**Robot cell for loading motor housings**

**Who and why**
- A young automation company serves makers of cast motor housings. Its first cells must be working at two users this year, and their experience will change later ones.
- The product is a six-axis handling robot with a four-gripper tool, its mounting and the fixtures on the tended machine.
- Volume: 40 cells a year.

**The work**
- Four aluminium housings are moved at once, 7.5 kg each. Each is 192 mm across and 195 mm high, with a 262 x 220 mm flange whose underside is 67 mm below the top.
- Each is open from end to end. Its 84 mm bore has a 10 mm high land, 20 mm below the top.
- Locating holes of 14.2 and 10.2 mm lie 117 mm from the centre, 165° apart.
- Housings arrive as close as 280 mm apart; the machine works them at 367 mm.
- The robot also removes paper sheets and emptied trays. Trays weigh up to 5 kg, with lifting edges 950 mm apart. The lowest sheet lies 300 mm above the floor.

**The site**
- The machine's table is 820 mm high, with M16 T-slots 250 mm apart. The row of housings is 1,500 mm from the robot's upright axis.
- Cutting force: up to 1 kN on one housing.
- Floor space: 1,300 mm square. Whole cell: at most 1,750 kg.
- Supply: three-phase 200 V, 5 kW; air at 6 bar.
- Coolant and chips are present; protection IP54.

**Performance**
- Flange rating: 135 kg, centred within 130 mm of its face, with 52 kg left beside the tool. Flange to ISO 9409-1-80-6-M8.
- Carrying speed: at least 1 m/s.
- No housing or tray may drop if power or air fails.

**The maker**
- A machine builder with welding and machining shops.
- No tooling that freezes a shape before the first cells have run. Two fitters assemble each cell with a 1 t hoist.

**Design reasoning**

**1. What the arm really carries**

Four housings weigh 30 kg. The tool comes to about 83 kg, so 113 kg hangs from the flange, centred about 300 mm below it. The bend axis is another 175 mm up. With the tool swung out until its axis is horizontal, bend and roll must each hold 113 x 9.81 x 0.475 = 527 N m. This load sizes the wrist, more than the 135 kg rating does: 135 x 9.81 x 0.305 = 404 N m.

**2. A pedestal, because housings lift over studs**

A seated housing must rise 252 mm to clear its clamping stud, which puts the wrist centre 2,101 mm above the floor. With the arm on the floor, its shoulder would be 540 mm up and the wrist 2,067 mm away. The links reach 870 + √(210² + 1,025²) = 1,916 mm. A 640 mm pedestal cuts the distance to 1,638 mm.

The pedestal is a welded S235 drum, 850 mm across with a 12 mm wall. Filling it with concrete would add about 750 kg and break the mass limit. Twelve gussets spread the load to a 1,150 mm floor flange.

**3. Wrist motors at the elbow**

Bend and twist motors at the wrist would save two long shafts. They weigh 9.5 kg each and would add 19 x 9.81 x 1.046 = 195 N m at the elbow. The elbow already needs an estimated 2,060 N m of its rated 2,165. All three wrist motors therefore sit over the elbow axis, driving through spur gears and two concentric shafts.

| Axis | Needed at rest, worst pose | Motor x ratio x 0.85 | Reducer rating |
|---|---|---|---|
| Shoulder | 4,500 N m | 28.4 x 201: 4,852 | 4,900 |
| Elbow | 2,060 | 12.7 x 201: 2,170 | 2,200 |
| Roll | 537 | 8.3 x 79.5: 561 | 580 |
| Bend | 536 | 8.3 x 88.8: 627 | 560 |

The needs are estimates. Of the shoulder's, 113 x 9.81 x 2.391 = 2,650 N m comes from tool and work, and the rest from the arm itself. The swivel carries no gravity torque on a level floor; its drive gives 18.6 x 117.7 x 0.85 = 1,860 N m, against an estimated 1,490 in a move. The twist needs an estimated 69 N m of its 147.

Angular ball pairs in the reducers carry the tilting loads. Base, turret and lower arm are iron. Elbow housing, forearm and wrist body are A356, since iron would weigh 2.7 times as much where the lever is longest.

**4. One servo for four pitches**

A fixed row can't serve both 280 and 367 mm. Four separate drives of the same size would add three servos and gearboxes, 17.4 kg. With the load's centre unchanged, the bend axis would then need 130.4 x 9.81 x 0.475 = 608 N m, over its 560.

In an evenly spaced row the outer carriages move three times as far as the inner ones. One shaft therefore carries 60- and 20-tooth pulleys, each with its own belt. The pitch runs from 277 to 367 mm. The drive is limited to 8 N m, so a jammed inner carriage puts 8 / 0.0159 = 503 N into a 600 N belt.

The carriages run on two rails under a 1,390 x 320 x 15 mm beam of 6061. Both rail seats and their shoulders are milled in one set-up. A 110 mm high box above the beam keeps the wrist and forearm farther from the hook pivots and valves, which stand up to 79 mm high.

**5. Letting each housing find its pins**

The housing's holes are only 0.2 mm larger than the pins, and four rigid grippers would have to agree within that. Each gripper instead hangs in three rubber bushes with 1.5 mm of float each way. The pins taper by 2 mm a side, enough to catch that offset.

The gripper is a bought three-jaw unit. Its fingers enter the 84 mm bore, and their toes reach 2.5 mm beyond the bore's radius, under the land. A groove 14 mm high round the 10 mm land allows the housing to stand 2 mm high or low.

**6. Trays and paper**

- Four hooks on two shafts swing 22.5° to clear the tray. A rack on an 18 mm pitch radius turns each shaft. The cylinder's 550 N gives 9.9 N m, and its spring-applied lock holds 1,400 x 0.018 = 25 N m. An emergency stop asks for an estimated 18.
- Two suction cups fold away, swing down and extend 35 mm, to 41 mm below the fingers.

**7. A stiff table under the cutter**

The 1,926 x 420 mm fixture plate stands on three legs, 945 mm apart. Taken as a simple beam, 39 mm of steel bends about 0.04 mm under 1 kN at the worst station. A 20 mm plate would bend over seven times as far. Dowels locate each station. A trough and two windows let coolant and chips out of each stand.

**8. Cables that follow the turns**

The base holds 1 m of loose leads for the swivel's 180° either way. The harness rises through the hollow swivel and arches past the elbow. A 20 mm hybrid cable coils round the forearm and pays out for bend and twist. The tool has its own valves and junction block, so only one cable goes to it.

**Making 40 cells a year**

- **Castings:** printed sand moulds need no patterns and no draft, so a shape can change between cells. Joint faces and bores are then machined.
- **Pedestal:** laser- or flame-cut plates and a rolled drum, welded; the arm's seats are faced afterwards.
- **The arm's spur gears:** 42CrMo4, turned, hobbed and hardened on the teeth.
- **Main tool plates:** 6061, milled and anodised. The hooks are laser-cut 7075.
- **Sheet covers and harness brackets:** laser-cut S235, bent where needed.
- **Bought:** motors, reducers, mitre gears, bearings, rails, grippers, cylinders, valves, belts and connectors. The reducers are made to order.

**Assembly and service**

1. Weld and anchor the pedestal. Clamp the leads in the base, close it and bolt it down.
2. Add swivel reducer, turret, shoulder drive and lower arm, with the hoist.
3. Fit the elbow housing, roll reducer and forearm. Slide in both shafts, then close the gear room with the motor plate, add the wrist motors and clamp on the harness.
4. Slip the wrist body over the forearm's head, centre it by its upper bearing cartridge, and add the bend and twist reducers.
5. Fill with grease and zero the encoders.
6. Build the tool on a bench, set its pitch and belts, and hang it on the flange.
7. Bolt the fixtures to the machine and teach the positions.

Wrist motors come off from behind; the wrist's spur gears lie under one flat cover.

**Check against the brief**

| Target | Verdict |
|---|---|
| 135 kg at the flange | To be tested; in the worst pose the shoulder needs about 4,790 of 4,850 N m and the elbow 2,160 of 2,165. The reducer supplier must confirm the ratings |
| 52 kg beside the tool | Met with the flange plumb: 135 - 83. Missed in the worst pose, even for a load right at the flange, since the tool's own centre lies about 235 mm out; the grippers take about 33 kg in any pose. Before release the buyer must say whether this is enough for housings of 30 kg in all; if not, shoulder, elbow, roll and bend need larger drives |
| 280 and 367 mm pitch | Met: 277 to 367 |
| Row at 1,500 mm | Met; the wrist is limited to 1,550 with this tool |
| Sheets at 300 mm | Met where the hooks have room beside the stack: cups reach 248 with the wrist at its 900 mm limit |
| Trays, 950 mm edges | Edges met: toes 868 mm apart closed, over 1,190 open. Holding 5 kg in an emergency stop is to be tested |
| 1 m/s | To be tested; the controller allows 1.2 m/s and 2 m/s² |
| 1,300 mm floor square | Met for the pedestal: 1,150; the control cabinet and the fence need their own place, and before release the buyer must say whether it may lie outside the square |
| ISO flange; M16 slots 250 mm apart | Met: six M8 on an 80 mm circle; leg bolts 250 mm apart |
| 1,750 kg | To be confirmed before release: about 1,552 without the control cabinet and the fence, which leaves 198 for the two |
| 1 kN cutting force | To be tested; about 0.04 mm of bending |
| 200 V, 5 kW; IP54 | Missed until the control cabinet is designed: the motors are rated at 15.9 kW in all, so it must hold what they draw together to 5 kW, and shed its heat while sealed. Arm, tool and cabinet are then to be tested |
| Nothing drops | To be tested: motor brakes, check valves, finger toes and hook locks |
| Air at 6 bar | Pressure met: the actuators' forces are reckoned at only 5 bar |
| Two fitters, 1 t hoist | Hoist met: the pedestal weighs about 410 kg, the fixtures about 440, and the arm goes up in parts. Whether two can build 40 a year must be timed on the first cells |
| At work with two users this year | Not shown: delivery dates for the reducers, and for the cabinet and fence once designed, must be obtained first |

Four weak spots stay open. Shoulder, elbow, roll and bend work at 93 to 96% of their ratings in the worst pose with this tool, so the controller must limit reach and acceleration. The fixture clamps are tightened by hand, so the cell can't run unattended; if the buyer needs that, the fixtures must get power clamps. As the tightening is done within the arm's reach, no cell is released without a fence whose interlocked gate stops arm, tool and the tended machine, while the grippers keep their hold. Where fence and gate stand must be worked out from the arm's reach, its stopping distance and the tended machine's outline. The model still lacks the fence, its gate and the control cabinet, and still has the present drives, not larger ones. The open hooks hang to 38 mm above the housings' bottoms, 280 mm either side of the row, and neighbouring goods must leave them room. They also hang 78 mm below the extended cups. The buyer has yet to confirm the room for both; where it is lacking, the hooks must fold up farther.

design.py (build123d, millimetres) builds the pieces and their assembly, and ends with product, the parts list, where each made piece names the folder of its shop programs. Its other words: bodies: what moves as one, the first standing still; joins: how the copies of a body hold; joints: a tree, each at 0 in the pose drawn; stops: copies that meet at the end of a range; couples: gears, screws, belts and cables; cables: drawn only; order: each copy with the way it comes from, and how far; show: about six seconds of the product at work; stands: false if it is held, hung or bolted down; mounted: what a wall, door or bench holds; yearly: how many are made in a year; spec: the ratings, loads, sizes and flows of such a product; drives: what moves each axis; tools: tool points with their payload. Part 1 of 6:

FILE: design.py
"""Machine-tending cell: a six-axis 135 kg arm on a drum pedestal, a beam tool with four grippers, and a plate with four fixtures."""

import math
from bisect import bisect
from dataclasses import dataclass, replace
from functools import cache
from itertools import accumulate

from build123d import *


# ---------------------------------------------------------------- standard sizes and fits
PITCH = {3: 0.5, 4: 0.7, 5: 0.8, 6: 1, 8: 1.25, 10: 1.5, 12: 1.75, 16: 2, 20: 2.5}  # ISO 261 coarse
CLEARANCE = {3: 3.4, 4: 4.5, 5: 5.5, 6: 6.6, 8: 9, 10: 11, 12: 13.5, 16: 17.5, 20: 22}  # ISO 273 medium
HEAD = {3: (5.5, 2.5), 4: (7, 3), 5: (8.5, 4), 6: (10, 5), 8: (13, 6), 10: (16, 8), 12: (18, 10), 16: (24, 14), 20: (30, 17)}  # ISO 4762 head, key
COUNTERBORE = {3: 6.5, 4: 8, 5: 10, 6: 11, 8: 15, 10: 18, 12: 20, 16: 26, 20: 36}
KEYS = {12: (4, 4, 2.5), 14: (5, 5, 3), 15: (5, 5, 3), 20: (6, 6, 3.5), 22: (6, 6, 3.5), 30: (8, 5, 3), 35: (10, 8, 5)}  # DIN 6885 by shaft: width, height, depth in the shaft
CIRCLIPS = {12: (11.5, 1, 16, 19), 15: (14.3, 1, 20, 22.6), 30: (28.6, 1.5, 36, 40.5), 50: (47, 2, 58, 64.5)}  # DIN 471 by shaft: groove, thickness, outside, room for its lugs when spread
BEARINGS = {6001: (12, 28, 8), 6010: (50, 80, 16), 6302: (15, 42, 13), 6801: (12, 21, 5), 6808: (40, 52, 7), 6902: (15, 28, 7), 6906: (30, 47, 9)}
SLIP, RUN, TIGHT = 0.04, 0.08, 0.03  # off a located shaft, off a running one, onto a pressed one
LOOSE, NIP = 0.12, 0.02  # off a spigot over 100; the grip of a pressed-in ring, of a diamond pin, or of a pin in cast iron
LEAD_IN, BACKLASH = 0.5, 0.03  # the backlash comes off each gear of a pair
GASKET, SQUEEZED = 1, 0.8  # a flat gasket as cut and as fitted
RELIEFS, RELIEF_WIDTH = {22: 28.5, 35: 43}, 4  # by bore: the groove in which a blind keyway ends

HERE, CUT = Location(), Mode.SUBTRACT
X, Y, Z = Vector(1, 0, 0), Vector(0, 1, 0), Vector(0, 0, 1)
SIDES = (-1, 1)


# ---------------------------------------------------------------- places
def axis(origin, z, x=None):
    """A place at origin whose Z points along z."""
    return Plane(origin, x_dir=x or (Y if abs(z.X) > 0.5 else X), z_dir=z).location


def point(place, *xyz):
    return (place * Pos(*xyz)).position


def way(place, direction=Z):
    return point(place, *direction) - place.position


def polar(radius, angle):
    return radius * math.cos(math.radians(angle)), radius * math.sin(math.radians(angle))


def ring(d, angles, z=0):
    """Places on a circle: at the angles given, or that many, evenly spaced from half a step."""
    angles = [(k + 0.5) * 360 / angles for k in range(angles)] if isinstance(angles, int) else angles
    return [Pos(*polar(d / 2, a), z) for a in angles]


def corners(x, y, z=0):
    return [Pos(i * x / 2, j * y / 2, z) for i in SIDES for j in SIDES]


def meshed(place, teeth, mate, mate_teeth, contact):
    """The place of a gear, turned so that it meshes at contact with the gear that stands at mate."""
    own, other = ((p.inverse() * Pos(contact)).position for p in (place, mate))
    sense = -1 if way(place).dot(way(mate)) < -0.5 else 1
    turn = math.atan2(own.Y, own.X) + (math.pi + sense * math.atan2(other.Y, other.X) * mate_teeth) / teeth
    return place * Rot(0, 0, math.degrees(turn))


FLIP = Rot(180, 0, 0)
ALONG_X, ALONG_Y, AGAINST_Y = axis((0, 0, 0), X), axis((0, 0, 0), Y), axis((0, 0, 0), -Y)


# ---------------------------------------------------------------- features, each added to or cut from the piece being built
def outline(points, radius=0):
    """A face through (x, y) or (x, y, corner radius); a negative radius is a chamfer."""
    spots, ends = [Vector(p[0], p[1]) for p in points], []
    for k, here in enumerate(spots):
        r = points[k][2] if len(points[k]) > 2 else radius
        back, on = (spots[k - 1] - here).normalized(), (spots[(k + 1) % len(spots)] - here).normalized()
        half = math.radians(back.get_angle(on)) / 2
        leg = r / math.tan(half) if r > 0 else -r
        crown = here + (back + on).normalized() * (r / math.sin(half) - r) if r > 0 else None
        ends.append((here + back * leg, crown, here + on * leg))
    edges = []
    for (a, crown, b), (following, _, _) in zip(ends, ends[1:] + ends[:1]):
        if (a - b).length > 1e-6:
            edges.append(Edge.make_three_point_arc(a, crown, b) if crown is not None else Edge.make_line(a, b))
        if (following - b).length > 1e-6:
            edges.append(Edge.make_line(b, following))
    return Face(Wire(edges))


def broken(profile, edge):
    """A turned profile with a chamfer on each square outside corner."""
    pairs = list(zip(profile, profile[1:] + profile[:1]))
    sense = sum(a[0] * b[1] - b[0] * a[1] for a, b in pairs)
    out = []
    for (a, b), (_, c) in zip(pairs[-1:] + pairs, pairs):
        u, v = Vector(b[0] - a[0], b[1] - a[1]), Vector(c[0] - b[0], c[1] - b[1])
        square = u.cross(v).Z * sense > 0 and abs(u.dot(v)) < 1e-6 and min(u.length, v.length) >= 1.9 * edge
        out.append((*b, -edge) if len(b) == 2 and b[0] > 0 and square and min(u.length, v.length) > 0.9 else b)
    return out


def repeat(solid, at, mode=Mode.ADD):
    with Locations(*(at or [HERE])):
        add(solid, mode=mode)


def turned(profile, *at, edge=LEAD_IN, mode=Mode.ADD):
    """(radius, z) revolved about Z."""
    repeat(Solid.revolve(Plane.XZ * outline(broken(profile, edge)), 360, Axis.Z), at, mode)


def prism(shape, z0, z1, *at, radius=0, round_top=0, mode=Mode.ADD):
    """A list of corners or a sketch, extruded from z0 to z1."""
    solid = Solid.extrude(Pos(0, 0, z0) * (outline(shape, radius) if isinstance(shape, list) else shape), Z * (z1 - z0))
    repeat(solid.fillet(round_top, solid.edges().group_by(Axis.Z)[-1]) if round_top else solid, at, mode)


def rectangle(x0, x1, y0, y1):
    return [(x0, y0), (x1, y0), (x1, y1), (x0, y1)]


def hexagon(across_flats):
    return [polar(across_flats / math.sqrt(3), a) for a in range(0, 360, 60)]


def block(x0, x1, y0, y1, z0, z1, *at, **more):
    prism(rectangle(x0, x1, y0, y1), z0, z1, *at, **more)


def disc(d, z0, z1, *at, edge=0, mode=Mode.ADD):
    turned(rectangle(0, d / 2, z0, z1), *at, edge=edge, mode=mode)


def tube(d, bore, z0, z1, *at, edge=0, mode=Mode.ADD):
    turned(rectangle(bore / 2, d / 2, z0, z1), *at, edge=edge, mode=mode)


def seat(d, depth, *at):
    """A bore from a face at z = 0 down, with its lead-in."""
    turned([(0, 0), (d / 2 + LEAD_IN, 0), (d / 2, -LEAD_IN), (d / 2, -depth), (0, -depth)], *at, edge=0, mode=CUT)


def bearing_seat(number, *at, deeper=0):
    _, outside, width = BEARINGS[number]
    seat(outside - NIP, width + deeper, *at)


def steps(*lengths, bore=0):
    """The profile of a shaft from its steps (diameter, from, to)."""
    outer = [p for d, z0, z1 in lengths for p in ((d / 2, z0), (d / 2, z1))]
    return [(bore / 2, lengths[0][1]), *outer, (bore / 2, lengths[-1][2])]


def keyway(d, z0, z1, *at):
    """In a hub's bore, on +X."""
    width, height, depth = KEYS[d]
    block(0, d / 2 + height - depth + 0.3, -width / 2, width / 2, z0, z1, *at, mode=CUT)


def blind_keyway(d, floor):
    """It ends in a groove on the bore's floor, where the broach and the grinding wheel run out."""
    disc(RELIEFS[d], floor - RELIEF_WIDTH, floor, mode=CUT)
    keyway(d, 0, floor - RELIEF_WIDTH)


def key_place(d, z):
    """The floor of a keyseat on +X of a shaft along Z."""
    return axis((d / 2 - KEYS[d][2], 0, z), X, Z)


def key_form(d, length, *at, mode=Mode.ADD):
    width, height, _ = KEYS[d]
    block(-length / 2, length / 2, -width / 2, width / 2, 0, height, *at, radius=width / 2, mode=mode)


def clip_groove(d, z, side):
    """For a circlip that bears on the face at z from that side."""
    groove, thick, *_ = CIRCLIPS[d]
    tube(d + 2, groove, *sorted((z, z + side * (thick + 0.1))), mode=CUT)


def flank_angle(module, teeth, r):
    """Half a 20 degree involute tooth's angle at radius r."""
    involute = lambda a: math.tan(a) - a
    pitch = module * teeth / 2
    base = pitch * math.cos(math.radians(20))
    return (math.pi * module / 2 - BACKLASH) / (2 * pitch) + involute(math.radians(20)) - involute(math.acos(base / max(r, base)))


def gear_blank(module, teeth, z0, z1):
    disc(module * (teeth + 2), z0, z1)


def cut_teeth(module, teeth, z0, z1):
    """Cuts the gaps of a spur gear into its blank, leaving a tooth on +X."""
    pitch = module * teeth / 2
    root, foot, tip = pitch - 1.25 * module, pitch - 0.95 * module, pitch + module
    side = [(root, flank_angle(module, teeth, foot) + 0.2 * module / root), *((r, flank_angle(module, teeth, r)) for r in (foot, pitch, tip))]
    left, right = ([Vector(*polar(r, 180 / teeth + way * (math.degrees(a) - 180 / teeth))) for r, a in side] for way in (1, -1))
    beyond = [p * (1 + module / tip) for p in (left[3], right[3])]
    flanks = [edge for p in (left, right) for edge in (Edge.make_line(*p[:2]), Edge.make_three_point_arc(*p[1:]))]
    gap = Wire([*flanks, *(Edge.make_line(p, q) for p, q in ((left[0], right[0]), (left[3], beyond[0]), beyond, (beyond[1], right[3])))])
    prism(Face(gap), z0, z1, *[Rot(0, 0, 360 * k / teeth) for k in range(teeth)], mode=CUT)


def section(x, y0, y1, z0, z1, n):
    """A link's outline across X at x; n is 2 for an ellipse and 6 for nearly square."""
    y, z, edges = (y0 + y1) / 2, (z0 + z1) / 2, []
    for high in (z1 - z, z0 - z):
        turns = [k * math.pi / 400 for k in range(401)]
        fine = [Vector(x, y + (y1 - y) * math.copysign(abs(math.cos(t)) ** (2 / n), math.cos(t)), z + high * math.sin(t) ** (2 / n) * (0 < k < 400)) for k, t in enumerate(turns)]
        run = [0, *accumulate((b - a).length for a, b in zip(fine, fine[1:]))]
        spots = [(bisect(run, s := run[-1] * k / 12) - 1, s) for k in range(1, 12)]
        points = [fine[0], *(fine[i] + (fine[i + 1] - fine[i]) * ((s - run[i]) / (run[i + 1] - run[i])) for i, s in spots), fine[-1]]
        ends = [Vector(0, 0, side * high).normalized() * (run[-1] / 12) for side in (1, -1)]
        edges.append(Edge.make_spline(points, ends, parameters=list(range(13)), scale=False))
    return Face(Wire(edges))


def flowing(rows, wall=0, mode=Mode.ADD, count=16):
    """A smooth loft along X through rows (x, y0, y1, z0, z1, n), or the room inside a wall of it."""
    rates = [[(v - u) / (b[0] - a[0]) for u, v in zip(a, b)] for a, b in zip(rows, rows[1:])]
    slopes = [rates[0], *([2 * p * q / (p + q) if p * q > 0 else 0 for p, q in zip(a, b)] for a, b in zip(rates, rates[1:])), rates[-1]]
    faces = []
    for i in range(count):
        x = rows[0][0] + i * (rows[-1][0] - rows[0][0]) / (count - 1)
        k = min(bisect([r[0] for r in rows], x), len(rows) - 1) - 1
        h = rows[k + 1][0] - rows[k][0]
        t = (x - rows[k][0]) / h
        r = [(1 + 2 * t) * (1 - t) ** 2 * a + t * (1 - t) ** 2 * h * p + t * t * (3 - 2 * t) * b + t * t * (t - 1) * h * q for a, b, p, q in zip(rows[k], rows[k + 1], slopes[k], slopes[k + 1])]
        faces.append(section(x, r[1] + wall, r[2] - wall, r[3] + wall, r[4] - wall, r[5]))
    add(Solid.make_loft([f.outer_wire() for f in faces]), mode=mode)


# ---------------------------------------------------------------- screws and other standard parts
# Socket screws are class 12.9, hexagon ones 8.8. Grease plugs and screws whose holes end in a grease room go in with thread sealant, the others with thread locker.
# The reducers' screws go 1.75 diameters or more into aluminium, which is heat treated to T6.
@dataclass(frozen=True)
class Screws:
    """Screws of one size. Each place is the face under a head; grip is what the head clamps."""
    d: int
    length: int
    grip: float
    places: list
    standard: str = "ISO4762"

    def on(self, *places):
        return replace(self, places=[p * q for p in places for q in self.places])

    def clear(self, sunk=0):
        """Clearance holes, under counterbores of that depth."""
        profile = [(CLEARANCE[self.d], -self.grip, 0)] + [(COUNTERBORE[self.d], 0, sunk)] * bool(sunk)
        turned(steps(*profile), *self.places, edge=0, mode=CUT)

    def slots(self, back, on):
        """Clearance slots, so far each way along x."""
        half = CLEARANCE[self.d] / 2
        block(-back - half, on + half, -half, half, -self.grip, 0, *self.places, radius=half, mode=CUT)

    def tap(self, through=0):
        """Threads through that thickness, or blind ones over a deeper core hole."""
        pitch = PITCH[self.d]
        thread, core = self.length + math.ceil(3.2 * pitch) / 2, self.length + math.ceil(6.6 * pitch) / 2 + 0.5
        profile = [(self.d, -self.grip - through, -self.grip)] if through else [(self.d - pitch, -core, -thread), (self.d, -thread, -self.grip)]
        turned(steps(*profile), *self.places, edge=0, mode=CUT)

    def port(self, depth, above=0):
        """A plug's thread over a core hole that runs on to that depth; above is what the face slopes away."""
        thread = self.length + 3 * PITCH[self.d]
        turned(steps((self.d - PITCH[self.d], -depth, -thread), (self.d, -thread, above)), *self.places, edge=0, mode=CUT)

    def threads(self, through=0):
        """The same threads, as a bought unit lists them."""
        end = self.grip + through if through else self.length + 1.6 * PITCH[self.d]
        return [{"male": False, "d": self.d, "pitch": PITCH[self.d], "from": point(p, 0, 0, -self.grip), "to": point(p, 0, 0, -end)} for p in self.places]


def set_screws(d, length, places):
    return Screws(d, length, 0, places, "ISO4026")


@cache
def make_screw(d, length, standard):
    head, key = HEAD[d]
    with BuildPart() as screw:
        shank = [(0, -length), (d / 2, -length, -min(0.12 * d, 0.6)), (d / 2, 0, 0)]
        if standard == "ISO4026":
            turned([*shank, (0, 0)])
            prism(hexagon(d / 2), -0.4 * length, 0, mode=CUT)
        elif standard == "ISO4017":
            turned([*shank, (0, 0)])
            prism(hexagon(head), 0, 0.66 * d)
        else:
            turned([*shank, (head / 2, 0, 0), (head / 2, d, -d / 10), (0, d)])
            prism(hexagon(key), 0.45 * d, d, mode=CUT)
    return screw.part


@cache
def make_key(d, length):
    with BuildPart() as key:
        key_form(d, length)
    return key.part


@cache
def make_circlip(d):
    groove, thick, outside, _ = CIRCLIPS[d]
    with BuildPart() as clip:
        tube(outside, groove, 0, thick)
        block(-d, 0, -1, 1, 0, thick, mode=CUT)
    return clip.part


@cache
def make_bearing_ring(number, inner, floating=False):
    bore, outside, width = BEARINGS[number]
    split = bore + 0.32 * (outside - bore)
    with BuildPart() as race:
        tube(*((split, bore - NIP / 2) if inner else (outside, split + RUN)), 0, width, edge=0 if inner else 0.3)  # a ring's bore is toleranced under its size
        if floating:
            play = 0 if inner else RUN
            tube(split + 6 + play, split - 1, width / 4 - play, 3 * width / 4 + play, mode=Mode.ADD if inner else CUT)
    return race.part


@cache
def make_ring(d, bore, width):
    """A washer, needle cup, lip seal, collar or spacer."""
    with BuildPart() as piece:
        tube(d, bore, 0, width)
    return piece.part


@cache
def make_o_ring(bore, cord):
    with BuildPart() as seal:
        Torus((bore + cord) / 2, cord / 2)
    return seal.part


@cache
def make_dowel(d, length):
    with BuildPart() as pin:
        disc(d, 0, length, edge=d / 10)
    return pin.part


@cache
def make_diamond_pin(d, length, pressed):
    """A round p6 shank, pressed into an H7 hole, under a head that bears only on two lands, on Y. It gives 0.08 either way along X, toward the round pin or spigot that it works with."""
    half, land = (d - SLIP) / 2, d / 8
    with BuildPart() as pin:
        turned(steps((d + NIP, 0, pressed), (d - SLIP, pressed, length)), edge=d / 10)
        for side in (HERE, Rot(0, 0, 180)):
            prism([(land, -half), (d, -half), (d, half), (land, half), (0.7 * half, 0)], pressed, length, side, mode=CUT)
    return pin.part


@dataclass(frozen=True)
class Dowels:
    """ISO 2338 pins and diamond pins in reamed holes. Each place is on the joint's face; a pin is pressed into what lies under it, and stands proud by the rest."""
    d: int
    length: int
    pressed: float
    places: list

    def on(self, *places):
        return replace(self, places=[p * q for p in places for q in self.places])

    def round_pin(self):
        """The first of a pair whose second is a diamond pin."""
        return replace(self, places=self.places[:1])

    def diamond_pin(self):
        """The second of that pair, its X toward the first; or a lone pin, its X toward the spigot on the Z axis that it clocks."""
        *others, place = self.places
        mate = others[0].position if others else Z * place.position.Z
        return replace(self, places=[axis(place.position, way(place), mate - place.position)])

    def under(self):
        seat(self.d, self.pressed, *self.places)

    def over(self, between=0, through=0):
        """The holes in the piece that is set on them, beyond whatever lies between."""
        seat(self.d, through or self.length - self.pressed - between + 1, *[p * Pos(0, 0, between) * FLIP for p in self.places])


def seal_groove(bore, cord, side, *at):
    """A face groove that squeezes its O-ring by a fifth."""
    tube(bore + 2.4 * cord, bore - 0.4 * cord, *sorted((0, side * 0.8 * cord)), *at, mode=CUT)


# ---------------------------------------------------------------- bought servo motors: flange at z = 0, shaft along +Z, plugs on +X
@dataclass(frozen=True)
class Motor:
    name: str
    frame: int
    length: int
    pilot: float
    shaft: int
    reach: int  # of the shaft
    screws: Screws
    end_screw: int
    kilograms: float
    angled: bool = False  # its plugs turn to the rear

    @property
    def seal(self):
        return round(self.pilot) + 4, 2

    @property
    def flange(self):
        return self.screws.grip

    @property
    def stator_end(self):
        return -round(0.68 * self.length)

    @property
    def sockets(self):
        """Power with brake, and encoder: (place of the top, diameter)."""
        return (axis((self.frame / 2 + 26, 0, -0.8 * self.length), X), 36), (axis((ENCODER_D / 2 + 22, 0, -self.length - ENCODER_LENGTH / 2), X), 22)

    def plug(self, k):
        """Where the lead leaves a socket's plug."""
        top, d = self.sockets[k]
        return axis(top.position - X * (0.3 * d + 1) - Z * d, -Z) if self.angled else top

    def add_plug(self, k):
        top, d = self.sockets[k]
        turned(steps((d, -34 + 8 * k, -18 + 6 * k), (0.8 * d, -18 + 6 * k, 0)), top)
        if self.angled:
            disc(d / 2, -d, 0, self.plug(k))

    @property
    def shaft_thread(self):
        return Screws(self.end_screw, 16, 0, [Pos(0, 0, self.reach)])

    def mount(self, place, depth, through=0):
        """The pilot bore and threads of what carries it."""
        seat(self.pilot, depth, place * FLIP)
        self.screws.on(place).tap(through)


ENCODER_D, ENCODER_LENGTH, PILOT_HEIGHT = 80, 38, 4
LARGE_FLANGE = Screws(12, 35, 18, ring(200, 4, 18)).on(FLIP)  # 180 frame: 114.3 pilot, four holes on 200
MEDIUM_FLANGE = Screws(8, 25, 12, ring(145, 4, 12)).on(FLIP)  # 130 frame: 110 pilot, four holes on 145
SWIVEL_MOTOR = Motor("AC servo motor 200 V 3 kW 18.6 N m, 4500 rpm at most, 180 frame, with 24 V brake and absolute encoder", 180, 170, 114.3, 35, 60, LARGE_FLANGE, 8, 20)
SHOULDER_MOTOR = Motor("AC servo motor 200 V 5.9 kW 28.4 N m, 6000 rpm at most, 180 frame, with 24 V brake and absolute encoder", 180, 208, 114.3, 35, 60, LARGE_FLANGE, 8, 24)
ELBOW_MOTOR = Motor("AC servo motor 200 V 2.7 kW 12.7 N m, 6000 rpm at most, 130 frame, with 24 V brake and absolute encoder", 130, 172, 110, 22, 40, MEDIUM_FLANGE, 6, 13)
WRIST_MOTOR = Motor("AC servo motor 200 V 1.3 kW 8.3 N m, 4500 rpm at most, 130 frame, with 24 V brake and absolute encoder", 130, 165, 110, 22, 40, MEDIUM_FLANGE, 6, 9.5, True)


def make_motor(m):
    """Housing and stator."""
    half, inside = m.frame / 2, 0.56 * m.frame
    with BuildPart() as motor:
        block(-half, half, -half, half, -m.flange, 0, radius=0.1 * m.frame)
        block(-half + 1, half - 1, -half + 1, half - 1, m.stator_end, -m.flange, radius=-0.29 * m.frame)
        block(-half + 3, half - 3, -half + 3, half - 3, -m.length, m.stator_end, radius=0.45 * m.frame)
        block(half - 3, half + 1, -1.5, 1.5, m.stator_end, -m.flange - 8, *[Rot(0, 0, a) * Pos(0, k * m.frame / 9) for a in range(0, 360, 90) for k in (-1.5, -0.5, 0.5, 1.5)], mode=CUT)
        m.add_plug(0)
        disc(m.pilot - SLIP, 0, PILOT_HEIGHT, edge=LEAD_IN)
        disc(m.shaft + RUN, -m.length, PILOT_HEIGHT, mode=CUT)
        disc(inside + 1, m.stator_end, -m.flange - 6, mode=CUT)
        disc(0.75 * m.frame, -m.length + 8, m.stator_end - 8, mode=CUT)
        m.screws.clear()
        seal_groove(*m.seal, -1)
    return motor.part


def make_rotor(m):
    with BuildPart() as rotor:
        turned(steps((m.shaft, -m.length - 8, m.stator_end + 0.2), (0.56 * m.frame, m.stator_end + 0.2, -m.flange - 6.2), (m.shaft, -m.flange - 6.2, PILOT_HEIGHT + 1), (m.shaft - SLIP, PILOT_HEIGHT + 1, m.reach)))
        disc(0.6 * m.frame, -m.length + 9, -m.length + 13)  # brake disc
        disc(50, -m.length - 10, -m.length - 8)  # code disc
        key_form(m.shaft, m.reach - 16, key_place(m.shaft, m.reach / 2 + 4))
        m.shaft_thread.tap()
    return rotor.part


def make_brake(m):
    with BuildPart() as brake:
        tube(0.75 * m.frame, m.shaft + 4, -m.length + 13.3, m.stator_end - 8)
    return brake.part


def make_encoder(m):
    with BuildPart() as encoder:
        turned([(0, -ENCODER_LENGTH), (ENCODER_D / 2, -ENCODER_LENGTH, 5), (ENCODER_D / 2, -6), (ENCODER_D / 2 + 4, -6), (ENCODER_D / 2 + 4, 0), (30, 0), (30, -14), (0, -14)], Pos(0, 0, -m.length))
        m.add_plug(1)
    return encoder.part


# ---------------------------------------------------------------- bought reducers: mounting face at z = 0, output toward +Z
@dataclass(frozen=True)
class Reducer:
    name: str
    ratio: float
    spigot: tuple  # diameter, length
    flange: int
    nose: tuple  # diameter, top
    core: int
    output: tuple  # diameter, face
    pilot: int
    bore: int
    case_screws: Screws
    output_screws: Screws
    dowel: tuple  # diameter, radius, angle
    kilograms: tuple  # case, output, input
    lugs: tuple = ()  # the angles of its case's lugs for zero marks

    @property
    def seal(self):
        return self.spigot[0] + 4, 2

    @property
    def output_seal(self):
        """A hollow reducer has grease on both sides of its output."""
        return self.pilot + 6, 2

    @property
    def floor(self):
        """The inside of the case's back wall."""
        return 4 - self.spigot[1]

    def mount(self, place):
        """The spigot bore and threads of the link that carries the case."""
        seat(self.spigot[0], self.spigot[1] + 1, place)
        self.case_screws.on(place).tap()

    def dowel_place(self, place):
        """On the output's face, with X radial and Z into the output."""
        return place * Rot(0, 0, self.dowel[2]) * Pos(self.dowel[1], 0, self.output[1]) * FLIP

    def carry(self, place, sunk, depth=PILOT_HEIGHT + 1, slot=0):
        """The pilot bore, dowel hole and screw holes of the link that the output carries. Far from the pilot, the dowel runs in a radial slot, so much longer each way."""
        half = self.dowel[0] / 2
        seat(self.pilot, depth, place * Pos(0, 0, self.output[1]) * FLIP)
        if slot:
            block(-half - slot, half + slot, -half, half, -DOWEL_DEPTH, 0, self.dowel_place(place), radius=half, mode=CUT)
        else:
            seat(self.dowel[0], DOWEL_DEPTH, self.dowel_place(place))
        self.output_screws.on(place).clear(sunk)


DOWEL_DEPTH = 9
TRIPLES = [a + b for a in (60, 180, 300) for b in range(-40, 41, 16)]  # between the three crankshafts
PAIRS = [a + b for a in (90, 270) for b in range(-50, 51, 20)]  # between the bend reducer's two
SWIVEL_REDUCER = Reducer("hollow cycloidal reducer 2000 N m, 34.86:1, with angular ball pair", 34.86, (284, 30), 342, (280, 32), 250, (296, 74), 232, 96,
                         Screws(12, 55, 31, ring(317, 16, 31)), Screws(12, 60, 40, ring(264, [28, 46, 64, 82, *range(184, 311, 18)], 114)), (10, 132, 340), (14, 39, 3))
# The shoulder and elbow reducers reach into the lower arm's hubs
SHOULDER_REDUCER = Reducer("cycloidal reducer 4900 N m, 201:1, with angular ball pair", 201, (220, 38), 280, (236, 126), 200, (204, 130), 100, 56,
                           Screws(12, 40, 21, ring(258, 16, 21)), Screws(12, 40, 18, ring(164, TRIPLES, 148)), (10, 82, 0), (17.2, 37.2, 2.9))
ELBOW_REDUCER = Reducer("cycloidal reducer 2200 N m, 201:1, with angular ball pair", 201, (190, 26), 244, (202, 84), 170, (180, 88), 90, 40,
                        Screws(10, 40, 18, ring(222, 12, 18)), Screws(10, 40, 20, ring(140, TRIPLES, 108)), (8, 70, 0), (9, 17, 1))
ROLL_REDUCER = Reducer("hollow cycloidal reducer 580 N m, 32.54:1, with angular ball pair for 1760 N m of tilt", 32.54, (176, 21), 222, (182, 48), 156, (160, 56), 64, 48,
                       Screws(8, 35, 18, ring(204, 12, 18)), Screws(8, 35, 20, ring(92, 12, 76)), (8, 46, 0), (6.4, 9.3, 1.1), (90, 180))
# The bend reducer's carrier is bolted to the forearm. Its output is the pin ring round it, which fills the wrist's ring and carries the cap
BEND_REDUCER = Reducer("cycloidal reducer 560 N m, 41:1, with angular ball pair for 1660 N m of tilt", 41, (70, 4), 170, (116, 50), 116, (140, 54), 76, 34,
                       Screws(8, 55, 41, ring(96, PAIRS, 41)), Screws(4, 10, 2.5, ring(130, 8, 56.5)), (6, 46, 180), (3.6, 2.2, 0.5))
TWIST_CASE_HOLES = [p for p in ring(118, 16, 12) if p.position.Y < 40]  # none under the wrist's gear case
TWIST_REDUCER = Reducer("short cycloidal reducer 220 N m, 41:1, with angular ball pair for 780 N m of tilt", 41, (96, 10), 132, (104, 33), 84, (96, 37), 40, 26,
                        Screws(6, 25, 12, TWIST_CASE_HOLES), Screws(6, 20, 6.5, ring(64, [a + b for a in (45, 165, 285) for b in (-30, 0, 30)], 43.5)), (6, 32, 105), (1.4, 1.9, 0.2))


def make_reducer_case(r):
    (spigot, back), (nose, top), thick, inner = r.spigot, r.nose, r.case_screws.grip, r.core / 2
    with BuildPart() as case:
        turned(steps((spigot - SLIP, -back, 0), (r.flange, 0, thick), (nose, thick, top), bore=r.bore + RUN))
        for angle in r.lugs:
            block(inner + 6, r.flange / 2 - 3, -14, 14, thick - 1, top - 1, Rot(0, 0, angle), radius=3)
        turned(steps((r.core, r.floor, 3), (r.core + 8, 3, thick - 3), (r.core, thick - 3, top)), edge=0, mode=CUT)
        r.case_screws.clear()
        seal_groove(*r.seal, 1)
    return case.part


def make_reducer_output(r):
    (head, face), top, thick = r.output, r.nose[1] + 0.5, r.case_screws.grip
    with BuildPart() as output:
        turned(steps((r.core - RUN, r.floor + 0.1, 3.1), (r.core + 7, 3.1, thick - 3.1), (r.core - RUN, thick - 3.1, top), (head, top, face), (r.pilot - SLIP, face, face + PILOT_HEIGHT)))
        disc(r.bore + RUN, r.floor, face + PILOT_HEIGHT if "hollow" in r.name else face - 4, mode=CUT)
        disc(r.bore + 9, r.floor, r.floor + 3.2, mode=CUT)
        disc(r.dowel[0] - SLIP, face - 2, face + 7, Pos(*polar(*r.dowel[1:])), edge=LEAD_IN)
        r.output_screws.tap()
        if "hollow" in r.name:
            seal_groove(*r.output_seal, -1, Pos(0, 0, face))
    return output.part


def input_collar(r):
    tube(r.bore + 8, r.bore - 2, r.floor + 0.1, r.floor + 3.1)


def make_input_gear(r, m, gap):
    """The reducer's input gear for a motor whose flange stands gap behind the mounting face."""
    end = m.reach - gap
    with BuildPart() as gear:
        turned(steps((r.bore - 1, PILOT_HEIGHT + 2 - gap, r.output[1] - 6)))
        disc(m.shaft, -gap, end, mode=CUT)
        keyway(m.shaft, -gap, end)
        end_screw(m).on(Pos(0, 0, -gap)).clear(r.output[1])
    return gear.part


def end_screw(m, grip=6):
    """Draws a keyed gear onto the motor's shaft."""
    return Screws(m.end_screw, grip + 14, grip, [Pos(0, 0, m.reach + grip)])


# ================================================================ the arm's skeleton; each link has X forward or along it, and Y to the arm's left
PEDESTAL_HEIGHT = 640
SHOULDER_OUT, SHOULDER_UP, LOWER_ARM, ELBOW_OFFSET, FOREARM, WRIST_TO_FLANGE = 145, 540, 870, 210, 1025, 175
BASE_HEADING, HEADING, LEAN, DIP = -96.5, -87.2, 21.5, 2

BASE = Pos(0, 0, PEDESTAL_HEIGHT) * Rot(0, 0, BASE_HEADING)
TURRET = Pos(0, 0, PEDESTAL_HEIGHT) * Rot(0, 0, HEADING)
SHOULDER = Pos(SHOULDER_OUT, 0, SHOULDER_UP)
LOWER = TURRET * SHOULDER * Rot(0, LEAN - 90, 0)
ELBOW = LOWER * Pos(LOWER_ARM, 0, 0) * Rot(0, 90 - LEAN + DIP, 0)
ROLL_AXIS = Pos(0, 0, ELBOW_OFFSET)
FORE = ELBOW * ROLL_AXIS
WRIST = FORE * Pos(FOREARM, 0, 0) * Rot(0, -DIP, 0)
TOOL = WRIST * Pos(0, 0, -WRIST_TO_FLANGE) * Rot(0, 0, -HEADING)

# ================================================================ pedestal
DRUM_D, DRUM_WALL, FLOOR_FLANGE_D, FLOOR_FLANGE, TOP_PLATE = 850, 12, 1150, 25, 30
FOOT_LAND = 2  # the depth to which the top plate is faced under the arm's feet
DRUM_HEIGHT = PEDESTAL_HEIGHT + FOOT_LAND - FLOOR_FLANGE - TOP_PLATE
SLEEVE_D, SLEEVE_WALL, SLEEVE_LENGTH, SLEEVE_UP, SLEEVE_HEADING = 152, 4, 140, 363, -30
DRUM_HOLE, DRUM_NEUTRAL = SLEEVE_D + 2.5, (DRUM_D - DRUM_WALL) / 2
GUSSET, GUSSET_REACH, GUSSET_HEIGHT = 12, 116, 175
DRUM = Pos(0, 0, FLOOR_FLANGE) * Rot(0, 0, SLEEVE_HEADING)
SLEEVE = DRUM * axis((DRUM_D / 2 - 7 - SLEEVE_LENGTH, 0, SLEEVE_UP - FLOOR_FLANGE), X)
GUSSETS = [Rot(0, 0, a) * axis((DRUM_D / 2, GUSSET / 2, FLOOR_FLANGE), -Y) for a in range(15, 360, 30)]
FOOT, FOOT_HEIGHT, FOOT_PAD, FOOT_RELIEF, SPOT_FACE = 436, 30, 117, 10, 28
BASE_BOLTS = Screws(20, 55, SPOT_FACE, corners(380, 290, SPOT_FACE) + corners(290, 380, SPOT_FACE))
FEET = corners(FOOT / 2 + FOOT_PAD, FOOT / 2 + FOOT_PAD)
BASE_DOWELS = Dowels(12, 30, 16, [Pos(side * 182, side * 182) for side in SIDES])
PLATE_TOOLING = ring(290, range(0, 360, 90))  # holes that hold the top plate on the machine
FLANGE_TOOLING = ring(760, range(0, 360, 60))  # and those for the floor flange, inside the drum


def make_floor_flange():
    with BuildPart() as flange:
        tube(FLOOR_FLANGE_D, 700, 0, FLOOR_FLANGE)
        disc(28, 0, FLOOR_FLANGE, *ring(1040, range(0, 360, 30)), mode=CUT)  # M24 floor anchors
        disc(9, 0, FLOOR_FLANGE, *FLANGE_TOOLING, mode=CUT)
        block(FLOOR_FLANGE_D / 2 - 22, FLOOR_FLANGE_D, -18, 18, 0, FLOOR_FLANGE, *[Rot(0, 0, a) for a in range(-15, 345, 90)], radius=8, mode=CUT)
    return flange.part


def make_drum():
    spread = math.tan(DRUM_HOLE / 2 / DRUM_NEUTRAL)
    with BuildPart() as drum:
        tube(DRUM_D, DRUM_D - 2 * DRUM_WALL, 0, DRUM_HEIGHT)
        for x in (DRUM_D / 2 - 40, DRUM_D / 2 + 10):  # the hole is cut in the flat, so its sides end up radial
            with BuildSketch(Plane(axis((x, 0, SLEEVE_UP - FLOOR_FLANGE), X))):
                Ellipse(x * spread, DRUM_HOLE / 2)
        loft(mode=CUT)
    return drum.part


def make_cable_sleeve():
    with BuildPart() as sleeve:
        tube(SLEEVE_D, SLEEVE_D - 2 * SLEEVE_WALL, 0, SLEEVE_LENGTH)
    return sleeve.part


def make_gusset():
    with BuildPart() as gusset:
        prism([(0, 0, -10), (GUSSET_REACH, 0), (GUSSET_REACH, 25), (20, GUSSET_HEIGHT), (0, GUSSET_HEIGHT)], 0, GUSSET)
    return gusset.part


def make_top_plate():
    with BuildPart() as plate:
        tube(DRUM_D, 240, FOOT_LAND - TOP_PLATE, FOOT_LAND)
        block(-54, 54, -54, 54, 0, FOOT_LAND, *FEET, radius=8, mode=CUT)
        BASE_BOLTS.tap(TOP_PLATE - FOOT_LAND)
        BASE_DOWELS.under()
        disc(9, FOOT_LAND - TOP_PLATE, FOOT_LAND, *PLATE_TOOLING, mode=CUT)
    return plate.part


# ================================================================ base and swivel
BASE_TOP, BASE_D, BASE_TOP_D, BASE_WALL, DECK = 177, 366, 348, 12, 132
DUCT_END, DUCT_HALF, DUCT_LOW, DUCT_TOP, DUCT_WALL = -320, 145, 6, 162, 17  # connector duct at the rear
NECK_END, NECK_HALF = -212, 125  # it is narrower between the base's bolts
DUCT = axis((DUCT_END, 0, (DUCT_LOW + DUCT_TOP) / 2), -X)
SWIVEL_SEAT = Pos(0, 0, BASE_TOP)
TUBE_D, TUBE_BORE, TUBE_TOP, DECK_THICK, BELL_MOUTH = 70, 62, 305, 16, 10
TUBE_FLANGE = (108, DECK + SQUEEZED, DECK + SQUEEZED + 6)
TUBE_SCREWS = Screws(6, 16, TUBE_FLANGE[2] - DECK, ring(92, range(0, 360, 90), TUBE_FLANGE[2]))
PANEL, PLATE_SHEET, PLATE_HEIGHT = DUCT * Pos(0, 0, SQUEEZED), 4, DUCT_TOP - DUCT_LOW
SOCKET_PITCH, SOCKET_LEVER = 65, 54  # a size B plug is 54 over its locking levers
SOCKETS = [Pos(24 - k * SOCKET_PITCH, 0, PLATE_SHEET) for k in range(3)]  # main axes, wrist and brakes, signals
PLATE_SCREWS = Screws(6, 16, PLATE_SHEET + SQUEEZED, [Pos(side * (DUCT_HALF - DUCT_WALL / 2), y, PLATE_SHEET) for side in SIDES for y in (-66, 0, 66)]
                      + [s * Pos(SOCKET_PITCH / 2, side * (PLATE_HEIGHT - DUCT_WALL) / 2) for s in SOCKETS for side in SIDES])
EARTH, EARTH_LUG, SMALL_NUT = Pos(60, 24), (12, 6.4, 1), (6, 10, 5.2)
EARTH_SCREW = Screws(6, 12, PLATE_SHEET + EARTH_LUG[2], [EARTH * Pos(0, 0, PLATE_SHEET)])
SOCKET_CUT_OUT, SOCKET_SCREWS = (-17.5, 17.5, -56, 56), Screws(4, 8, 4, corners(32, 130, 4))  # heavy-duty connector, size 24B
AIR_INLET = Pos(59, -12, PLATE_SHEET)
BOARD_SIZE, BOARD_THICK, STANDOFF = (50, 56), 1.6, 8
BOARD_HOLES, BOARD_PLUGS = corners(42, 48), [Pos(-10, 14, 8), Pos(10, 14, 8), Pos(0, -18, 8)]  # plugs: battery, spare battery, encoders
BOARD = Pos(99, 18, PLATE_SHEET - STANDOFF) * FLIP
BOARD_SCREWS = Screws(3, 6, BOARD_THICK, [p * Pos(0, 0, BOARD_THICK) for p in BOARD_HOLES])
STANDOFFS = [BOARD * p * Pos(0, 0, -STANDOFF) for p in BOARD_HOLES]
BATTERY = Pos(99, -34, 0) * FLIP
BATTERY_SCREWS = Screws(3, 6, 3, [Pos(x, 12, 3) for x in (-18, 18)])
BOTTOM_SEAT, BOTTOM_D, BOTTOM_BORE, BOTTOM_SHEET = 20, 304, 260, 3  # the cover that closes the base from below
BOTTOM = Pos(0, 0, BOTTOM_SEAT - SQUEEZED) * FLIP
BOTTOM_SCREWS = Screws(6, 12, BOTTOM_SHEET + SQUEEZED, ring(284, 8, BOTTOM_SHEET))
DRAIN = (13, 5, BOTTOM_SHEET)  # hole, bore, length
BASE_PLUG = set_screws(10, 10, [Rot(0, 0, -7) * axis((BASE_TOP_D / 2 + 2, 0, DECK + 5.5), X)])  # the outlet of the well under the swivel reducer
# The harness is clamped under the deck, and its leads lie loose in a coil from there to the grommet in the turret: 1 m takes the swivel's 180 degrees either way
HARNESS_D = 50  # a cloth sleeve, 47 inside, round leads that pack to 43
LEADS = [(20, 0, 13), *((d, side * x, y) for d, x, y in ((14, 8, -3.5), (10, 16, 8.5), (10, 6, -17.5), (6, 20, 0), (6, 19, -7.5), (6, 15, -14)) for side in SIDES)]  # diameter, place in the bundle
SADDLE_HALF = HARNESS_D / 2 + 19
SADDLE_SCREWS = Screws(6, 10, 3, [Pos(0, side * (SADDLE_HALF - 8), 3) for side in SIDES])
CLAMP_RADIUS, CLAMP_BEARING, COIL_BEND, COIL_LOW = 88, 135, 60, 62
BASE_SADDLE = Rot(0, 0, CLAMP_BEARING - 90) * Pos(0, CLAMP_RADIUS, DECK - DECK_THICK) * FLIP
# The swivel's stop is a pin that the turret's dog pushes along a slot, so that it ends the turn 2 degrees past 180 either way
SWIVEL_DOG, DOG_CIRCLE, DOG_LOW = 28, 226, 226
STOP_PIN, STOP_FOOT, STOP_TRAVEL, STOP_GUIDE = (30, 69), (44, 10), 37, (92, 150, 45)
SWIVEL_STOP = Pos(-DOG_CIRCLE, 0, BASE_TOP)
STOP_GUIDE_SCREWS = Screws(12, 50, 32, corners(66, 122, 32))


def base_outside():
    with BuildPart() as base:
        block(-FOOT / 2, FOOT / 2, -FOOT / 2, FOOT / 2, 0, FOOT_HEIGHT, radius=62, round_top=4)
        quarters = [Rot(0, 0, a) for a in range(0, 360, 90)]
        prism([(FOOT / 2 + 6, -FOOT_PAD - 4), (FOOT / 2 + 6, FOOT_PAD + 4), (FOOT / 2 - 18, FOOT_PAD - 26, 20), (FOOT / 2 - 18, 26 - FOOT_PAD, 20)], 0, FOOT_HEIGHT, *quarters[:2], quarters[3], mode=CUT)
        block(-FOOT, FOOT, -FOOT_PAD, FOOT_PAD, 0, FOOT_RELIEF, *quarters[:2], mode=CUT)
        turned([(0, FOOT_RELIEF), (BASE_D / 2 + 6, FOOT_RELIEF), (BASE_D / 2 + 6, FOOT_HEIGHT - 1), (BASE_D / 2, FOOT_HEIGHT + 6), (BASE_D / 2, 78), (BASE_TOP_D / 2, 163), (BASE_TOP_D / 2, BASE_TOP), (0, BASE_TOP)], edge=0)
        prism([(165, 20), (206, 20), (190, 158, 10), (165, 164)], -9, 9, *[q * Rot(0, 0, 45) * AGAINST_Y for q in quarters])
        block(-NECK_HALF, NECK_HALF, -PLATE_HEIGHT / 2, PLATE_HEIGHT / 2, DUCT_END + 115, DUCT_END - NECK_END, DUCT, radius=12)
        block(-DUCT_HALF, DUCT_HALF, -PLATE_HEIGHT / 2, PLATE_HEIGHT / 2, DUCT_END - NECK_END, 0, DUCT, radius=12)
        block(-STOP_GUIDE[0] / 2, STOP_GUIDE[0] / 2, -STOP_GUIDE[1] / 2, STOP_GUIDE[1] / 2, DUCT_TOP - BASE_TOP - 1, 0, SWIVEL_STOP, radius=6)
    return base.part


def base_room():
    with BuildPart() as room:
        turned([(0, 0), (BOTTOM_D / 2 + 5, 0), (BOTTOM_D / 2 + 5, BOTTOM_SEAT), (BOTTOM_BORE / 2, BOTTOM_SEAT), (BOTTOM_BORE / 2, BOTTOM_SEAT + 16), (BASE_D / 2 - BASE_WALL, BOTTOM_SEAT + 18),
                (BASE_D / 2 - BASE_WALL, 78), (BASE_TOP_D / 2 - 9, DECK - DECK_THICK, 12), (TUBE_BORE / 2, DECK - DECK_THICK, BELL_MOUTH), (TUBE_BORE / 2, DECK + 1), (0, DECK + 1)], edge=0)
        turned([(0, DECK), (139, DECK, 6), (139, BASE_TOP), (0, BASE_TOP)], edge=0)
        for half, end in ((NECK_HALF, DUCT_END + 215), (DUCT_HALF, DUCT_END - NECK_END + BASE_WALL)):
            block(DUCT_WALL - half, half - DUCT_WALL, -PLATE_HEIGHT / 2 + DUCT_WALL, PLATE_HEIGHT / 2 - DUCT_WALL, end, 0, DUCT, radius=8)
        block(-88, 88, -37, 42, DUCT_END + 110, DUCT_END + 216, DUCT, radius=8)
    return room.part


def make_base():
    with BuildPart() as base:
        add(base_outside())
        add(base_room(), mode=CUT)
        SWIVEL_REDUCER.mount(SWIVEL_SEAT)
        seat(TUBE_D, 4, Pos(0, 0, DECK))
        TUBE_SCREWS.tap(DECK_THICK)
        BASE_BOLTS.clear(3)
        BASE_DOWELS.over()
        for screws in (PLATE_SCREWS.on(PANEL), BOTTOM_SCREWS.on(BOTTOM), STOP_GUIDE_SCREWS.on(SWIVEL_STOP), SADDLE_SCREWS.on(BASE_SADDLE)):
            screws.tap()
        BASE_PLUG.port(42, 2)
    return base.part


def make_bottom_cover():
    with BuildPart() as cover:
        tube(BOTTOM_D, DRAIN[0], 0, BOTTOM_SHEET)
        BOTTOM_SCREWS.clear()
    return cover.part


def make_bottom_gasket():
    with BuildPart() as gasket:
        tube(BOTTOM_D, BOTTOM_BORE + 4, 0, GASKET)
        BOTTOM_SCREWS.clear()
    return gasket.part


def make_stop_guide():
    (width, length, height), neck, foot = STOP_GUIDE, STOP_PIN[0] / 2, STOP_FOOT[0] / 2 + 0.3
    with BuildPart() as guide:
        block(-width / 2, width / 2, -length / 2, length / 2, 0, height, radius=6)
        block(-neck - 0.1, neck + 0.1, -STOP_TRAVEL - neck, STOP_TRAVEL + neck, 0, height, radius=neck, mode=CUT)
        block(-foot, foot, -STOP_TRAVEL - foot, STOP_TRAVEL + foot, 0, STOP_FOOT[1] + 0.1, radius=foot, mode=CUT)
        STOP_GUIDE_SCREWS.clear(height)
    return guide.part


def make_stop_pin():
    with BuildPart() as pin:
        turned(steps((STOP_FOOT[0], 0, STOP_FOOT[1]), (STOP_PIN[0], STOP_FOOT[1], STOP_PIN[1])))
    return pin.part

def make_cable_tube():
    with BuildPart() as piece:
        turned(steps((TUBE_D - SLIP, DECK - 3, TUBE_FLANGE[1]), TUBE_FLANGE, (TUBE_D, TUBE_FLANGE[2], TUBE_TOP), bore=TUBE_BORE))
        TUBE_SCREWS.clear()
    return piece.part


def make_tube_gasket():
    with BuildPart() as gasket:
        tube(TUBE_FLANGE[0], TUBE_D + 1, 0, GASKET)
        disc(CLEARANCE[6], 0, GASKET, *[Pos(p.position.X, p.position.Y) for p in TUBE_SCREWS.places], mode=CUT)
    return gasket.part


def make_panel_gasket():
    with BuildPart() as gasket:
        block(-DUCT_HALF, DUCT_HALF, -PLATE_HEIGHT / 2, PLATE_HEIGHT / 2, 0, GASKET, radius=12)
        block(DUCT_WALL - DUCT_HALF, DUCT_HALF - DUCT_WALL, DUCT_WALL - PLATE_HEIGHT / 2, PLATE_HEIGHT / 2 - DUCT_WALL, 0, GASKET, radius=8, mode=CUT)
        PLATE_SCREWS.clear()
    return gasket.part


def make_connector_plate():
    with BuildPart() as plate:
        block(-DUCT_HALF, DUCT_HALF, -PLATE_HEIGHT / 2, PLATE_HEIGHT / 2, 0, PLATE_SHEET, radius=12)
        block(*SOCKET_CUT_OUT, -PLATE_SHEET, 0, *SOCKETS, radius=3, mode=CUT)
        PLATE_SCREWS.clear()
        EARTH_SCREW.clear()
        SOCKET_SCREWS.on(*SOCKETS).tap(PLATE_SHEET)
        BATTERY_SCREWS.on(BATTERY).tap(PLATE_SHEET)
        disc(CLEARANCE[12], -PLATE_SHEET, 0, AIR_INLET, mode=CUT)
        disc(4.2, 0, PLATE_SHEET, *STANDOFFS, mode=CUT)
    return plate.part


def make_socket():
    with BuildPart() as socket:
        block(-21.5, 21.5, -70, 70, 0, 4, radius=4)
        block(-19, 19, -58, 58, 4, 28, radius=4)
        block(-17, 17, -54, 54, -22, 0, radius=3)
        prism([(-16, -55), (16, -55), (16, 55, -6), (-16, 55)], 12, 28, mode=CUT)  # keyed at one corner
        for end in (HERE, Rot(0, 0, 180)):  # two locking levers, open
            with BuildPart(mode=Mode.PRIVATE) as lever:
                block(-SOCKET_LEVER / 2, SOCKET_LEVER / 2, 30, 61, 14, 24)
                block(3 - SOCKET_LEVER / 2, SOCKET_LEVER / 2 - 3, 30, 58, 14, 24, mode=CUT)
                disc(6, 18, SOCKET_LEVER / 2, *[axis((0, 36, 19), X * side) for side in SIDES])
            repeat(lever.part, [end])
        SOCKET_SCREWS.clear()
    return socket.part


def make_air_inlet():
    with BuildPart() as union:
        prism(hexagon(17), 0, 6)
        turned(steps((12, -14, 0), (14, 0, 18)))
        disc(8, -14, 18, mode=CUT)
    return union.part


def make_battery_board():
    with BuildPart() as board:
        block(-BOARD_SIZE[0] / 2, BOARD_SIZE[0] / 2, -BOARD_SIZE[1] / 2, BOARD_SIZE[1] / 2, 0, BOARD_THICK)
        disc(3.2, 0, BOARD_THICK, *BOARD_HOLES, mode=CUT)
    return board.part


def make_battery():
    with BuildPart() as pack:
        block(-28, 28, -9, 17, 0, 3, radius=3)
        block(-28, 28, -9, 8, 3, 19, radius=3, round_top=2)
        BATTERY_SCREWS.clear()
    return pack.part


TURRET_FLOOR, TURRET_ROOF, TURRET_DECK, TURRET_D, DOME, TOWER_TOP = BASE_TOP + SWIVEL_REDUCER.output[1], 290, 292, 410, 302, 455
SWIVEL_MODULE, SWIVEL_PINION, SWIVEL_WHEEL, WHEEL_LOW, WHEEL_FACE = 2, 32, 108, 268, 18
TOWER = Pos(*polar(SWIVEL_MODULE * (SWIVEL_PINION + SWIVEL_WHEEL) / 2, 132))
SWIVEL_DRIVE = TOWER * axis((0, 0, TOWER_TOP), -Z, -X)
CENTRE_WHEEL = Pos(0, 0, WHEEL_LOW)
SWIVEL_ROTOR = meshed(SWIVEL_DRIVE, SWIVEL_PINION, CENTRE_WHEEL, SWIVEL_WHEEL, TOWER.position / 2)
WHEEL_SCREWS = Screws(6, 20, 8, ring(88, 6, 11))
PINION_BEARING, PINION_NECK, PINION_FLOAT, PINION_SCREW = 66, 8, 1, end_screw(SWIVEL_MOTOR, 16)
LIP_SEAL = (90, TUBE_D, 10)
COLLAR_ROOF, COLLAR_TOP = TUBE_TOP + 3, TUBE_TOP + 17  # the turret's collar roofs the tube over, and holds the grommet
GROMMET_TURN, GROMMET_NIP = Rot(0, 0, -90), 2.2
UPRIGHT_D, UPRIGHT_RIGHT, UPRIGHT_LEFT, SHOULDER_PAD, SHOULDER_WALL, MOTOR_TILT = 286, -50, 8, 22, 32, 30
SHOULDER_SEAT = SHOULDER * axis((0, UPRIGHT_RIGHT, 0), -Y) * Rot(0, 0, 90 - LEAN)
SHOULDER_DRIVE = SHOULDER * axis((0, SHOULDER_PAD, 0), -Y) * Rot(0, 0, 180 + MOTOR_TILT)
RING_HOLES = [p for p in SHOULDER_REDUCER.case_screws.on(SHOULDER_SEAT).places if p.position.Z > SHOULDER_UP - 60 and p.position.X < SHOULDER_OUT + 110]  # drilled right through
SHOULDER_RANGE, DOG_HALF, DOG_RADIUS, BUFFER = (-90, 135), 22, 190, (20, 15)
STOP_FACES = [SHOULDER * Rot(0, a + s * 1.5, 0) * axis((s * (DOG_HALF + BUFFER[1]), -37, DOG_RADIUS), X * -s) for a, s in zip(SHOULDER_RANGE, SIDES)]
BUFFER_STUDS = Screws(6, 10, 0, STOP_FACES)
LIFT_PADS, PAD_TOP = [axis((x, side * 233, 285), Y * side) for x in (-105, 105) for side in SIDES], 317
LIFT_HOLES = Screws(12, 18, 0, [Pos(0, y) for y in (-17, 17)]).on(*LIFT_PADS)
TURRET_PLUGS = set_screws(10, 10, [*ring(170, (205, 290), DOME), *(SHOULDER_DRIVE * Pos(0, y, SHOULDER_PAD - UPRIGHT_LEFT) * FLIP for y in (-99, 99))])
BRACKET_SEAT = Pos(-187, -10, 406) * Rot(0, 0, -68)
BRACKET_SHEET = 6
BRACKET_SCREWS = Screws(8, 16, BRACKET_SHEET, [Pos(0, y, BRACKET_SHEET) for y in (-18, 18)])


def turret_outside():
    low, ring_at = TURRET_FLOOR + 2, SHOULDER * ALONG_Y
    with BuildPart() as turret:
        turned([(0, TURRET_FLOOR), (152, TURRET_FLOOR), (154, low), (TURRET_D / 2, low, 3), (TURRET_D / 2, TURRET_DECK, 6), (121, TURRET_DECK), (121, DOME, 4), (56, DOME), (54, COLLAR_TOP, 3), (0, COLLAR_TOP)], edge=0)
        prism([(-262, -62), (-120, -150), (-120, 150), (-262, 62)], low + 1, TURRET_DECK - 12, radius=20, round_top=5)
        prism([(150, -105), (248, -52), (248, 60), (175, 150), (120, 150)], low + 1, TURRET_DECK - 2, radius=14, round_top=5)
        block(-122, 122, -227, 227, low + 1.5, TURRET_DECK - 3, radius=8)
        block(-124, 124, 205, 228, low + 0.5, PAD_TOP - 1, HERE, Rot(0, 0, 180), radius=5, round_top=4)
        block(-123, -107, 126, 210, low + 2, PAD_TOP - 2, HERE, Pos(0, -336))  # ribs behind the lifting pads
        block(-20, 20, -31, 32, -30, 0, *[p if way(p).Y < 0 else p * Rot(0, 0, 180) for p in LIFT_PADS], radius=4)
        disc(SWIVEL_DOG, DOG_LOW, low + 2, Pos(DOG_CIRCLE, 0), edge=2)  # meets the base's stop pin
        block(-14, 14, -30, 30, TURRET_DECK - 20 - BRACKET_SEAT.position.Z, 0, BRACKET_SEAT, radius=6)
        # motor tower
        disc(108, TURRET_DECK - 14, TOWER_TOP - 20, TOWER)
        block(-90, 90, -90, 90, TOWER_TOP - 28, TOWER_TOP, TOWER, radius=18)
        prism([(45, TURRET_DECK - 14), (62, TURRET_DECK - 14), (84, TOWER_TOP - 26), (45, TOWER_TOP - 26)], -7, 7, *[TOWER * Rot(0, 0, a) * AGAINST_Y for a in (20, 90, 180, 240)])
        # upright with the shoulder ring, its front skirt and its lugs
        turned([(0, UPRIGHT_RIGHT), (UPRIGHT_D / 2, UPRIGHT_RIGHT, 2), (UPRIGHT_D / 2, UPRIGHT_LEFT, 8), (0, UPRIGHT_LEFT)], ring_at)
        prism([(52, TURRET_DECK - 6), (238, TURRET_DECK - 6), (226, 380, 120), (250, 470), (30, 470), (58, 390, 120)], -UPRIGHT_LEFT + 2, -UPRIGHT_RIGHT - 3, AGAINST_Y)
        block(-90, 90, -90, 90, 0, SHOULDER_PAD - UPRIGHT_LEFT + 2, SHOULDER_DRIVE, radius=18)
        with BuildPart(mode=Mode.PRIVATE) as skirt:
            prism([(216, 280), (234, 280), (221, 392, 70), (286, 490, 130), (284, 570), (269, 570), (270, 494, 115), (204, 396, 85)], -130, 0, AGAINST_Y)
            prism([(-2, 280), (112, 280), (128, 395, 40), (4, 568), (-2, 568)], 150, 320, ALONG_X, mode=Mode.INTERSECT)
        add(skirt.part)
        prism([(-22, 136), (22, 136), (14, 185, 6), (-14, 185, 6)], 3, 25, SHOULDER * AGAINST_Y)
        for face, side in zip(STOP_FACES, SIDES):
            foot = (face.inverse() * SHOULDER * Pos(0, -37, 0)).position.Y
            prism([(0, -math.copysign(18, foot)), (0, 0.36 * foot), (-52, 0.44 * foot), (-24, -math.copysign(18, foot), 6)], -24 if way(face, X).Y > 0 else -12, 12 if way(face, X).Y > 0 else 24, face * axis((0, 0, 0), -X, Z))
    return turret.part


def turret_room():
    with BuildPart() as room:
        turned([(0, TURRET_FLOOR), (113, TURRET_FLOOR), (113, TURRET_ROOF, 3), (39, TURRET_ROOF), (39, COLLAR_ROOF),
                (TUBE_BORE / 2 - 2, COLLAR_ROOF), (TUBE_BORE / 2 - 2, COLLAR_TOP - 5), (TUBE_BORE / 2 + 3, COLLAR_TOP), (0, COLLAR_TOP)], edge=0)
        prism([(80, DOME + 4), (208, DOME + 4), (200, 396), (84, 396)], -UPRIGHT_LEFT, 26, AGAINST_Y, radius=16)  # pocket in the upright
        disc(74, WHEEL_LOW - 6, TOWER_TOP, TOWER)
        disc(86, TOWER_TOP - PINION_BEARING + PINION_NECK, TOWER_TOP, TOWER)
        turned(steps((108, 0, SHOULDER_WALL), (214, SHOULDER_WALL, SHOULDER_PAD - UPRIGHT_RIGHT)), SHOULDER_DRIVE, edge=0)
    return room.part
